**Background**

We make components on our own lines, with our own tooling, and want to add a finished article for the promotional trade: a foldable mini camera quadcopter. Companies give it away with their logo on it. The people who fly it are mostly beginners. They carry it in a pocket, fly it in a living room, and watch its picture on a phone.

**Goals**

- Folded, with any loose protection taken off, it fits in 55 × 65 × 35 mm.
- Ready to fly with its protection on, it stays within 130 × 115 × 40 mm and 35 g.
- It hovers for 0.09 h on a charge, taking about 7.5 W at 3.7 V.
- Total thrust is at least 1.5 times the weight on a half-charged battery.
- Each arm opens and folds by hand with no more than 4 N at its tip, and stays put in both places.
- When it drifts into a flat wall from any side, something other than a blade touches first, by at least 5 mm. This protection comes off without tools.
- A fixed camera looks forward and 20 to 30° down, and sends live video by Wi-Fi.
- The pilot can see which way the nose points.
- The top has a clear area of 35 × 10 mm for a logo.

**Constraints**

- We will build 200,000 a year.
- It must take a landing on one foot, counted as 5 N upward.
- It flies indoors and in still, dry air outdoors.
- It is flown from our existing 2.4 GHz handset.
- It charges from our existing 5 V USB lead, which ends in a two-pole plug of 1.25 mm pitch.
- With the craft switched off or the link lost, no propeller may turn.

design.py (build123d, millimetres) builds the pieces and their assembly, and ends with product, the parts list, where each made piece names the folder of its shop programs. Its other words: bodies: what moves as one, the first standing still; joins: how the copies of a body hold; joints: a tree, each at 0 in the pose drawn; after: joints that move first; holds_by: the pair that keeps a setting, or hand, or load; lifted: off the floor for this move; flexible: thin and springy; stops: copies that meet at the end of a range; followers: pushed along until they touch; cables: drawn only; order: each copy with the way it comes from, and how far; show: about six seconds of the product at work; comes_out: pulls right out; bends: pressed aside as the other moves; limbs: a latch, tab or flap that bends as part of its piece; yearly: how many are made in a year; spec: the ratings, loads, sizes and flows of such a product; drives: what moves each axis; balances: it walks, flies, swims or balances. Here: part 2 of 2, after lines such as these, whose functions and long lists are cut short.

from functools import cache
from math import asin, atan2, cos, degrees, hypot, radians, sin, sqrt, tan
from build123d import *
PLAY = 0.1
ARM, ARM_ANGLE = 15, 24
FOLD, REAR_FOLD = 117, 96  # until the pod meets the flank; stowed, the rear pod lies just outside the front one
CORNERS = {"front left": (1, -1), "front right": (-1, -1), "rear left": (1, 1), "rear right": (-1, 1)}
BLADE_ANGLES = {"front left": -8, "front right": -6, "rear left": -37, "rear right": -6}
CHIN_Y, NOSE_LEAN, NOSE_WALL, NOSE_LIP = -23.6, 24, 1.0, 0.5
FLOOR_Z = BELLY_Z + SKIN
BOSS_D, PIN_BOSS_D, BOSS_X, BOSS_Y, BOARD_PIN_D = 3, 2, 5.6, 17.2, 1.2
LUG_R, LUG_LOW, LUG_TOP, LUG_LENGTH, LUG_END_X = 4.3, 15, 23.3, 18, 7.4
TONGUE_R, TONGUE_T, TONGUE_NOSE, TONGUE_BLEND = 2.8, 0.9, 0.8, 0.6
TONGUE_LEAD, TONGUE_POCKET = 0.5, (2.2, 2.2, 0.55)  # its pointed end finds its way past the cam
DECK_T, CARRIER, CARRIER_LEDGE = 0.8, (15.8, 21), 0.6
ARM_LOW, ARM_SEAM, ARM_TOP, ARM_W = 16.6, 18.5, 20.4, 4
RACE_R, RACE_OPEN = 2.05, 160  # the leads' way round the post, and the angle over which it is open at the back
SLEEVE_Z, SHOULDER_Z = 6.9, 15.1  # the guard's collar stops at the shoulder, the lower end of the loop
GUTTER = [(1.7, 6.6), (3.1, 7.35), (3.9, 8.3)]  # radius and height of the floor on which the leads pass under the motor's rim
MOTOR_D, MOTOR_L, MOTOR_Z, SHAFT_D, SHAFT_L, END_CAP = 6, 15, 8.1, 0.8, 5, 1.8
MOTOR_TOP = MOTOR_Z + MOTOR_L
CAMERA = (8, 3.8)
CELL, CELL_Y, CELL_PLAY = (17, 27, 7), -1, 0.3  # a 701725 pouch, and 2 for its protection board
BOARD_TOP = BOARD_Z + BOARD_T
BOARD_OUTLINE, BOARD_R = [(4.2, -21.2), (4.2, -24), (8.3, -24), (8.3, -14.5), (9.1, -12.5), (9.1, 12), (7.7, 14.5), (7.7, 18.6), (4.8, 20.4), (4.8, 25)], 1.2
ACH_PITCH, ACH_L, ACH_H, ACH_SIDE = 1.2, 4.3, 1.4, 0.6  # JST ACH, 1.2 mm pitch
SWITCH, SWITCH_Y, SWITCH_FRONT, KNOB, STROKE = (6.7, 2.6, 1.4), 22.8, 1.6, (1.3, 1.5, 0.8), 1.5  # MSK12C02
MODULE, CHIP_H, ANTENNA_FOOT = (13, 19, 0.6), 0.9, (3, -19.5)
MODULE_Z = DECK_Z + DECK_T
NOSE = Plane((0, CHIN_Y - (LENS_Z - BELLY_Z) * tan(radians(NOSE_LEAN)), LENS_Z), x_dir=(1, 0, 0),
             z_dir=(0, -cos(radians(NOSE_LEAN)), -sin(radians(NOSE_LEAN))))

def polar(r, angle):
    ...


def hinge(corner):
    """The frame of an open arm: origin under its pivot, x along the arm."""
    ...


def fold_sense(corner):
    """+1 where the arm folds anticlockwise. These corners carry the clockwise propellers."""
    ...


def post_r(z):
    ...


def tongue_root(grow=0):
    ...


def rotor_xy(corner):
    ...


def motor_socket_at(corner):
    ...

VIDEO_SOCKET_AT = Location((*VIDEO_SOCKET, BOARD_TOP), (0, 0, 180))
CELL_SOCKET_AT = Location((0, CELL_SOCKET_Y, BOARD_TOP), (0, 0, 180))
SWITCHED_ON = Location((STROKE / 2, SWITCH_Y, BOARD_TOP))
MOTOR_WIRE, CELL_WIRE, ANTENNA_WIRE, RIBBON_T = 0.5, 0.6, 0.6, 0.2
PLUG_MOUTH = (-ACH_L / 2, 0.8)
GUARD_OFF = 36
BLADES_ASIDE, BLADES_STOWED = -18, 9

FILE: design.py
def way(body, place, point, direction):
    """A point of a cable and the way it runs there, both given in the frame of place."""
    start = (place * Pos(*point)).position
    return [body, list(start), list(((place * Pos(*(Vector(*point) + Vector(*direction)))).position - start).normalized())]


def at_plug(place, ways, pin, outward):
    return way("frame", place, ((pin - (ways - 1) / 2) * ACH_PITCH, *PLUG_MOUTH), (0, -1 if outward else 1, 0))


def motor_lead(corner, pin):
    """Out of the end cap, under the can's rim, up the pod's rib, along the arm, round the post, and in a bow over the board to its plug.

    The bow holds 5 mm of slack; folding winds 3.6 mm of it round the post.
    """
    arm, place, hand, (sx, sy) = corner + " arm", hinge(corner), fold_sense(corner), CORNERS[corner]
    k = (2 * pin - 1) * 0.3
    riser, bend, orbit = ARM - MOTOR_D / 2 - 0.6, 1.6, (post_r(ARM_SEAM) + RACE_R) / 2
    z, back, up = ARM_SEAM + k * hand, (-1, 0, 0), (0, 0, 1)
    x, y = polar(orbit, 35)
    return [way(arm, place, (ARM + 1, 2 * k, MOTOR_Z), (0, 0, -1)), way(arm, place, (ARM + 1 - bend, k, MOTOR_Z - bend + 0.2), (-1, 0, 0.1)),
            way(arm, place, (ARM - GUTTER[1][0] + 0.2, k, GUTTER[1][1] + 0.3), (-1, 0, 0.9)), way(arm, place, (riser, k, MOTOR_Z + 1.2), up),
            way(arm, place, (riser, k, ARM_SEAM - bend), up), way(arm, place, (riser - bend, k, ARM_SEAM), back),
            way(arm, place, (2 * x, (orbit - 2 * y - 0.1) * hand, z), back), way(arm, place, (x, -y * hand, z), (-y, -x * hand, 0)),
            way("frame", place, (0, -orbit * hand, z), back), way("frame", place, (-4.5, -orbit * hand, z), back),
            way("frame", Location(), (sx * 6, sy * 14.4 + k, BOARD_TOP + 1.25 + k * hand), (-sx, -0.8 * sy, 0)),
            way("frame", Location(), (sx * 2.6 - sy * k, sy * 10.6, BOARD_TOP + 1.7 + k * hand), (0, -sy, 0)),
            way("frame", Location(), (sx * 4.6 - sy * 1.5 * k, sy * 7.8, BOARD_TOP + 1.4), (sx, -sy, -0.2)),
            at_plug(motor_socket_at(corner), 2, pin, False)]


def video_lead(pin):
    """Up beside the ribbon to its pad on the module's front corner."""
    start, x, top = at_plug(VIDEO_SOCKET_AT, 3, pin, True), -3.9 - 0.6 * pin, MODULE_Z + MODULE[2] + MOTOR_WIRE / 2
    return [start, ["frame", [(start[1][0] + x) / 2 + 0.3, -13.8, (start[1][2] + top) / 2], [-0.5, 0.7, 1]],
            ["frame", [x + 0.3, -CARRIER[1] / 2, top], [-0.4, 1, 0]], ["frame", [x, 1 - MODULE[1] / 2, top], [0, 1, 0]]]


def cell_lead(pin):
    """From the plug in a loose arch over the switch, down past the board's cut corner, and under the board to the cell."""
    start, bend, side = at_plug(CELL_SOCKET_AT, 4, pin, True), 1.9, BOARD_OUTLINE[-1][0] + 1
    (x, y, z), gap, low = start[1], BOARD_OUTLINE[-2][1] + 0.3 + 0.65 * pin, FLOOR_Z + CELL[2] / 2 - 0.2 * pin
    return [start, ["frame", [x, y + bend, z + bend], ABOVE], ["frame", [(x + side) / 2, (y + bend + gap) / 2, z + 2 * bend + 0.5 * pin], [1, 0.3, 0]],
            ["frame", [side, gap, z + bend], BELOW], ["frame", [side, gap, low + bend], BELOW], ["frame", [side - 2.5, gap - 0.6, low], [-1, -0.4, 0]],
            ["frame", [x, BOSS_Y - 1, low], [0, -1, 0]], ["frame", [x, CELL_Y + CELL[1] / 2, low], [0, -1, 0]]]


def tongue_limb(corner):
    place, root = hinge(corner), LUG_TOP - DECK_T - TONGUE_BLEND
    box = (place * tongue_root(0.01)).bounding_box()
    return {"name": corner + " detent", "of": "Deck-1", "box": [[box.min.X, box.min.Y, ARM_LOW - TONGUE_LEAD - PLAY], [box.max.X, box.max.Y, root - 0.02]],
            "at": list((place * Pos(-TONGUE_R - TONGUE_T / 2, 0, root)).position), "axis": way("", place, (0, 0, 0), (0, 1, 0))[2], "range": [0, 7]}


def blades_at(corner, angle):
    """The rotor's setting that lays its blades at that angle from the cross axis."""
    return (-fold_sense(corner) * angle - BLADE_ANGLES[corner] + 90) % 180 - 90


def neighbour(corner):
    end, side = corner.split()
    return ("rear " if end == "front" else "front ") + side


NUMBER = {c: n for n, c in enumerate(CORNERS, 1)}
PROPELLER = {c: f"Propeller {'A' if fold_sense(c) > 0 else 'B'}-{1 if c.startswith('front') else 2}" for c in CORNERS}
FRONT, REAR = list(CORNERS)[:2], list(CORNERS)[2:]
spun = lambda c, angle: blades_at(c, angle) - fold_sense(c) * 1800
ABOVE, BELOW = [0, 0, 1], [0, 0, -1]
copies = lambda name, count=4: [f"{name}-{n}" for n in range(1, count + 1)]

product = {
    "name": "Folding mini camera quadcopter",
    "yearly": 200000,
    "pieces": {
        "Lower shell": {"folder": "lower_shell", "material": "ABS", "finish": "black plastic"},
        "Deck": {"folder": "deck", "material": "acetal (POM)", "finish": "black plastic"},
        "Canopy": {"folder": "canopy", "material": "ABS", "finish": "white plastic"},
        "Lower arm": {"folder": "lower_arm", "material": "ABS", "finish": "black plastic"},
        "Upper arm": {"folder": "upper_arm", "material": "ABS", "finish": "black plastic"},
        "Propeller A": {"folder": "propeller_a", "material": "PP", "finish": "black plastic"},
        "Propeller B": {"folder": "propeller_b", "material": "PP", "finish": "black plastic"},
        "Guard": {"folder": "guard", "material": "PP", "finish": "black plastic", "flexible": True},
        "Lens ring": {"folder": "lens_ring", "material": "ABS", "finish": "#d8dadc paint"},
        "Flight board": {"folder": "flight_board", "material": "FR4", "finish": "#1f6b3a plastic"},
        "Cell pad": {"folder": "cell_pad", "material": "foam", "finish": "black foam"},
        "Module tape": {"folder": "module_tape", "material": "rubber", "finish": "white rubber"},  # ceramic-filled acrylic, 0.6 W/m K, sticky on both faces
        "Heat spreader": {"folder": "heat_spreader", "material": "aluminium 1050-H14", "finish": "black anodised aluminium"},
        "Slider": {"folder": "slider", "material": "ABS", "finish": "black plastic"},
        "Motor case": {"bought": "coreless DC motor 0615, 3.7 V 1.2 ohm 55000 rpm", "material": "steel", "finish": "nickel", "grams": 1.45},
        "Motor rotor": {"bought": "coreless DC motor 0615, 3.7 V 1.2 ohm 55000 rpm", "material": "steel", "finish": "stainless steel", "grams": 0.35},
        "Cell": {"bought": "lithium polymer pouch cell 701725, 3.7 V 200 mAh 25C, 27 long with its own 6 A protection board and thermistor cut-out", "finish": "aluminium", "grams": 5.5},
        "Camera": {"bought": "CMOS camera module 8 x 8, 0.3 megapixel, with lens and ribbon", "finish": "black plastic", "grams": 0.4},
        "Video module": {"bought": "Wi-Fi video module 13 x 19, 2.4 GHz, 3.7 V 0.25 A", "finish": "#1d4f91 plastic", "grams": 1.1},
        "Left light": {"bought": "blue rectangular LED 2 x 3 x 4, 20 mA, leads formed left", "finish": "#1238e0 plastic", "grams": 0.05},
        "Right light": {"bought": "blue rectangular LED 2 x 3 x 4, 20 mA, leads formed right", "finish": "#1238e0 plastic", "grams": 0.05},
        "Motor socket": {"bought": "JST BM02B-ACHSS socket, 2 A", "material": "PA6", "finish": "#e9e2cf plastic", "grams": 0.03},
        "Motor plug": {"bought": "JST ACHR-02V plug, 2 A", "material": "PA6", "finish": "white plastic", "grams": 0.02},
        "Video socket": {"bought": "JST BM03B-ACHSS socket, 2 A", "material": "PA6", "finish": "#e9e2cf plastic", "grams": 0.04},
        "Video plug": {"bought": "JST ACHR-03V plug, 2 A", "material": "PA6", "finish": "white plastic", "grams": 0.03},
        "Cell socket": {"bought": "JST BM04B-ACHSS socket, two 2 A contacts a pole", "material": "PA6", "finish": "#e9e2cf plastic", "grams": 0.05},
        "Cell plug": {"bought": "JST ACHR-04V plug, two 2 A contacts a pole", "material": "PA6", "finish": "white plastic", "grams": 0.04},
        "Charge socket": {"bought": "Molex PicoBlade 53261-0271 socket, 1 A", "material": "PA6", "finish": "#e9e2cf plastic", "grams": 0.11},
        "Switch case": {"bought": "slide switch MSK12C02, 12 V 50 mA", "finish": "nickel", "grams": 0.06},
        "Switch knob": {"bought": "slide switch MSK12C02, 12 V 50 mA", "finish": "black plastic", "grams": 0.01},
        "Screw": {"bought": "TAPPING 1.4x5"},
    },
    "bodies": {
        "frame": ["Lower shell-1"],
        **{f"{c} arm": [f"Lower arm-{n}", f"Upper arm-{n}", f"Motor case-{n}"] for c, n in NUMBER.items()},
        **{f"{c} rotor": [f"Motor rotor-{n}", PROPELLER[c]] for c, n in NUMBER.items()},
        "left guard": ["Guard-1"],
        "right guard": ["Guard-2"],
        "slider": ["Switch knob-1", "Slider-1"],
    },
    "joins": [
        ["Canopy-1", "Deck-1", "snap"],
        ["Lens ring-1", "Lower shell-1", "glue"],
        ["Camera-1", "Lower shell-1", "glue"],
        ["Video module-1", "Deck-1", "snap"],
        # the pads and the tape are self-adhesive
        *[[pad, "Cell-1", "glue"] for pad in copies("Cell pad", 2)],
        ["Module tape-1", "Video module-1", "glue"],
        ["Heat spreader-1", "Module tape-1", "glue"],
        *[[part, "Flight board-1", "solder"] for part in ["Left light-1", "Right light-1", "Video socket-1", "Cell socket-1", "Charge socket-1", "Switch case-1",
                                                           *copies("Motor socket")]],
        *[[p, p.replace("plug", "socket"), "press"] for p in ["Video plug-1", "Cell plug-1", *copies("Motor plug")]],
        *[[f"Upper arm-{n}", f"Lower arm-{n}", "snap"] for n in NUMBER.values()],
        *[[f"Motor case-{n}", f"Lower arm-{n}", "press"] for n in NUMBER.values()],
        *[[PROPELLER[c], f"Motor rotor-{n}", "press"] for c, n in NUMBER.items()],
    ],
    "joints": [
        # an arm has its whole range while its neighbour is open; whichever folds second stops beside the first, at REAR_FOLD
        *[{"name": f"{c} fold", "type": "hinge", "on": "frame", "moves": f"{c} arm", "at": [*list(hinge(c).position)[:2], ARM_SEAM],
           "axis": [0, 0, fold_sense(c)], "range": [0, FOLD], "holds_by": [f"{c} detent", f"Lower arm-{n}"],
           "after": {f"{c.split()[1]} guard": GUARD_OFF, f"{c} rotor": blades_at(c, ARM_ANGLE), f"{neighbour(c)} rotor": blades_at(neighbour(c), BLADES_ASIDE)}}
          for c, n in NUMBER.items()],
        *[{"name": f"{c} rotor", "type": "hinge", "on": f"{c} arm", "moves": f"{c} rotor", "at": [*rotor_xy(c), MOTOR_TOP], "axis": ABOVE}
          for c in CORNERS],
        *[{"name": f"{side} guard", "type": "slide", "on": "frame", "moves": f"{side} guard", "at": [*rotor_xy("front " + side), SHOULDER_Z],
           "axis": BELOW, "range": [0, GUARD_OFF], "comes_out": True, "lifted": True, "holds_by": [f"Guard-{n}", f"Lower arm-{n}"]}
          for n, side in enumerate(("left", "right"), 1)],
        {"name": "switch off", "type": "slide", "on": "frame", "moves": "slider", "at": list(SWITCHED_ON.position), "axis": [-1, 0, 0],
         "range": [0, STROKE], "holds_by": ["Switch knob-1", "Switch case-1"]},
    ],
    "stops": [*[{"joint": f"{c} fold", "at": at, "between": [f"{half} arm-{n}", "Lower shell-1"]}
                for c, n in NUMBER.items() for at, half in ((0, "Lower"), (FOLD, "Upper"))],
              *[{"joint": "switch off", "at": at, "between": ["Slider-1", "Lower shell-1"]} for at in (0, STROKE)]],
    # the collars, 0.75 thick, spring oval over the nubs
    "bends": [[f"Guard-{2 - n % 2}", f"Lower arm-{n}"] for n in NUMBER.values()],
    "limbs": [tongue_limb(c) for c in CORNERS],
    "followers": [{"joint": f"{c} detent", "between": [f"{c} detent", f"Lower arm-{n}"], "toward": -1} for c, n in NUMBER.items()],
    # The motor gives 0.64 mN m an ampere and has 1.2 ohm. A propeller gives 9 gf for 0.34 mN m at 30,000 rpm.
    # Hover, 6.8 gf a rotor: 26,000 rpm, 0.26 mN m, 0.45 A, 2.3 V. Full throttle on a half-charged cell, 3.2 V at the motor:
    # 34,500 rpm, 0.45 mN m, 0.74 A and 12 gf, or 1.75 times the weight in all. The peak is that of the controller's 0.9 A limit.
    "drives": [{"joint": f"{c} rotor", "by": [f"Motor case-{n}", f"Motor rotor-{n}"], "rated": 0.0003, "peak": 0.00055, "speed": 207000, "brake": False}
               for c, n in NUMBER.items()],
    "balances": True,
    # Rails
    #   VBAT   3.7 V from the cell, 2 A in hover and 3.9 A at peak: four AWG 28 leads to J5, which bears 4 A.
    #          U5 charges at 0.2 A from 5 V at J7 in the tail; the lights blink meanwhile, and burn steadily when the cell is full
    #   +2V8   from U4, 30 mA: controller U1, six-axis sensor U2, radio U3. The slide switch SW1 only enables U4, with 20 uA
    #   VIDEO  VBAT behind Q5, 0.25 A, to the video module through J6. U1 turns it off after two minutes on the ground, where no air cools it
    # Loads
    #   motors from VBAT through J1 to J4 and a pair of AWG 32 leads, switched low by Q1 to Q4. U1 reads each one's shunt and holds it
    #          to 0.9 A (blocked, it would draw 3 A); one that the limit keeps under half throttle for 0.3 s is blocked, and stops all four
    #   lights from VBAT, sunk by U1
    #   camera fed and read by the video module through the ribbon; the module sends the phone's commands on the third lead of J6
    # With SW1 off, or the link lost, the gates are pulled down and all four motors stop.
    "cables": [
        *[{"d": MOTOR_WIRE, "finish": f"{colour} plastic", "through": motor_lead(c, pin)}
          for c in CORNERS for pin, colour in enumerate(("red", "blue") if fold_sense(c) > 0 else ("white", "black"))],
        *[{"d": CELL_WIRE, "finish": f"{colour} plastic", "through": cell_lead(pin)} for pin, colour in enumerate(("red", "red", "black", "black"))],
        *[{"d": MOTOR_WIRE, "finish": f"{colour} plastic", "through": video_lead(pin)} for pin, colour in enumerate(("red", "black", "yellow"))],
        {"d": RIBBON_T, "finish": "#c47a1c plastic", "through": [way("frame", NOSE.location, (0, 3, -NOSE_WALL - CAMERA[1]), (0, 0, -1)),
                                                                ["frame", [0, -20.3, 20.4], [0, 0.8, 1]], ["frame", [0, -15, 22.6], [0, 1, 0]],
                                                                ["frame", [0, -MODULE[1] / 2 + 0.5, MODULE_Z + MODULE[2] + 0.5], [0, 1, 0]]]},
        {"d": ANTENNA_WIRE, "finish": "grey plastic", "through": [["frame", [*ANTENNA_FOOT, BOARD_TOP], ABOVE], ["frame", [*ANTENNA_FOOT, 21], ABOVE],
                                                                  ["frame", [3, -13, 26.7], [0, 1, 0.25]], ["frame", [3, 5, 28], [0, 1, 0]]]},
        {"d": ANTENNA_WIRE, "finish": "grey plastic", "through": [["frame", [-3.8, 8.5, MODULE_Z + MODULE[2] + ANTENNA_WIRE / 2], [0, 1, 0]],
                                                                  ["frame", [-3.8, 14, 22.3], [0, 1, 0]], ["frame", [-6.5, 22, 21.5], [0, 1, -0.3]],
                                                                  ["frame", [-4, 25, 21.5], [1, 0, 0]], ["frame", [6, 25, 21.5], [1, 0, 0]]]},
    ],
    "order": [
        {"put": ["Lower shell-1"]},
        {"put": ["Lens ring-1"], "from": list(NOSE.z_dir), "travel": 4},
        {"put": ["Camera-1"], "path": [list(NOSE.z_dir * -2), [0, 0, 20]]},
        {"put": ["Cell-1"], "from": ABOVE, "travel": 16},
        {"put": copies("Cell pad", 2), "from": ABOVE, "travel": 10},
        # sockets, switch and lights are soldered with the board's other parts; the cell's leads hang over the rim until the end
        {"group": "board", "steps": [
            {"put": ["Flight board-1"]},
            {"put": [*copies("Motor socket"), "Video socket-1", "Cell socket-1", "Left light-1", "Right light-1"], "from": ABOVE, "travel": 5},
            {"put": ["Charge socket-1"], "from": BELOW, "travel": 5},
            {"put": ["Switch case-1", "Switch knob-1"], "from": ABOVE, "travel": 5}]},
        {"put": ["@board"], "from": ABOVE, "travel": 12},
        {"put": ["Screw-5", "Screw-6"], "from": ABOVE, "travel": 12},
        {"put": ["Slider-1"], "from": ABOVE, "travel": 8},
        *[step for c, n in NUMBER.items() for step in (
            {"group": c, "steps": [{"put": [f"Lower arm-{n}"]},
                                   {"put": [f"Motor case-{n}", f"Motor rotor-{n}"], "from": ABOVE, "travel": 14},
                                   {"put": [f"Upper arm-{n}"], "from": ABOVE, "travel": 14}]},
            {"put": ["@" + c], "from": ABOVE, "travel": 25})],
        {"put": copies("Motor plug"), "from": ABOVE, "travel": 10},
        {"put": ["Deck-1"], "from": ABOVE, "travel": 14},
        {"put": copies("Screw"), "from": ABOVE, "travel": 10},
        {"put": ["Video module-1"], "from": ABOVE, "travel": 8},
        {"put": ["Video plug-1"], "from": ABOVE, "travel": 10},
        {"put": ["Module tape-1"], "from": ABOVE, "travel": 8},
        {"put": ["Heat spreader-1"], "from": ABOVE, "travel": 8},
        {"put": ["Cell plug-1"], "from": ABOVE, "travel": 8},
        {"put": ["Canopy-1"], "from": ABOVE, "travel": 14},
        {"put": list(PROPELLER.values()), "from": ABOVE, "travel": 8},
        {"put": copies("Guard", 2), "from": BELOW, "travel": GUARD_OFF},
    ],
    "show": [
        {"light": True, "seconds": 0.2},
        {"move": {f"{c} rotor": spun(c, ARM_ANGLE if c in FRONT else BLADES_ASIDE) for c in CORNERS}, "seconds": 2.4, "steady": True},
        {"move": {"switch off": STROKE}, "seconds": 0.2},
        {"light": False, "seconds": 0.1},
        {"move": {"left guard": GUARD_OFF, "right guard": GUARD_OFF}, "seconds": 0.6},
        {"move": {f"{c} fold": FOLD for c in FRONT}, "seconds": 0.8},
        {"move": {k: v for c in REAR for k, v in ((f"{c} fold", REAR_FOLD), (f"{c} rotor", spun(c, BLADES_STOWED)))}, "seconds": 0.8},
        {"move": {k: v for c in REAR for k, v in ((f"{c} fold", 0), (f"{c} rotor", spun(c, BLADES_ASIDE)))}, "seconds": 0.6},
        {"move": {f"{c} fold": 0 for c in FRONT}, "seconds": 0.6},
        {"move": {"left guard": 0, "right guard": 0, "switch off": 0}, "seconds": 0.6},
    ],
    "spec": {"grams": 24, "volts": 3.7, "watts": 7.5, "run_hours": 0.09,
             # a landing on one foot, at twenty times the weight
             "loads": [{"on": "Lower arm-1", "newtons": 5, "way": ABOVE, "at": [*rotor_xy("front left"), 0]}]},
}
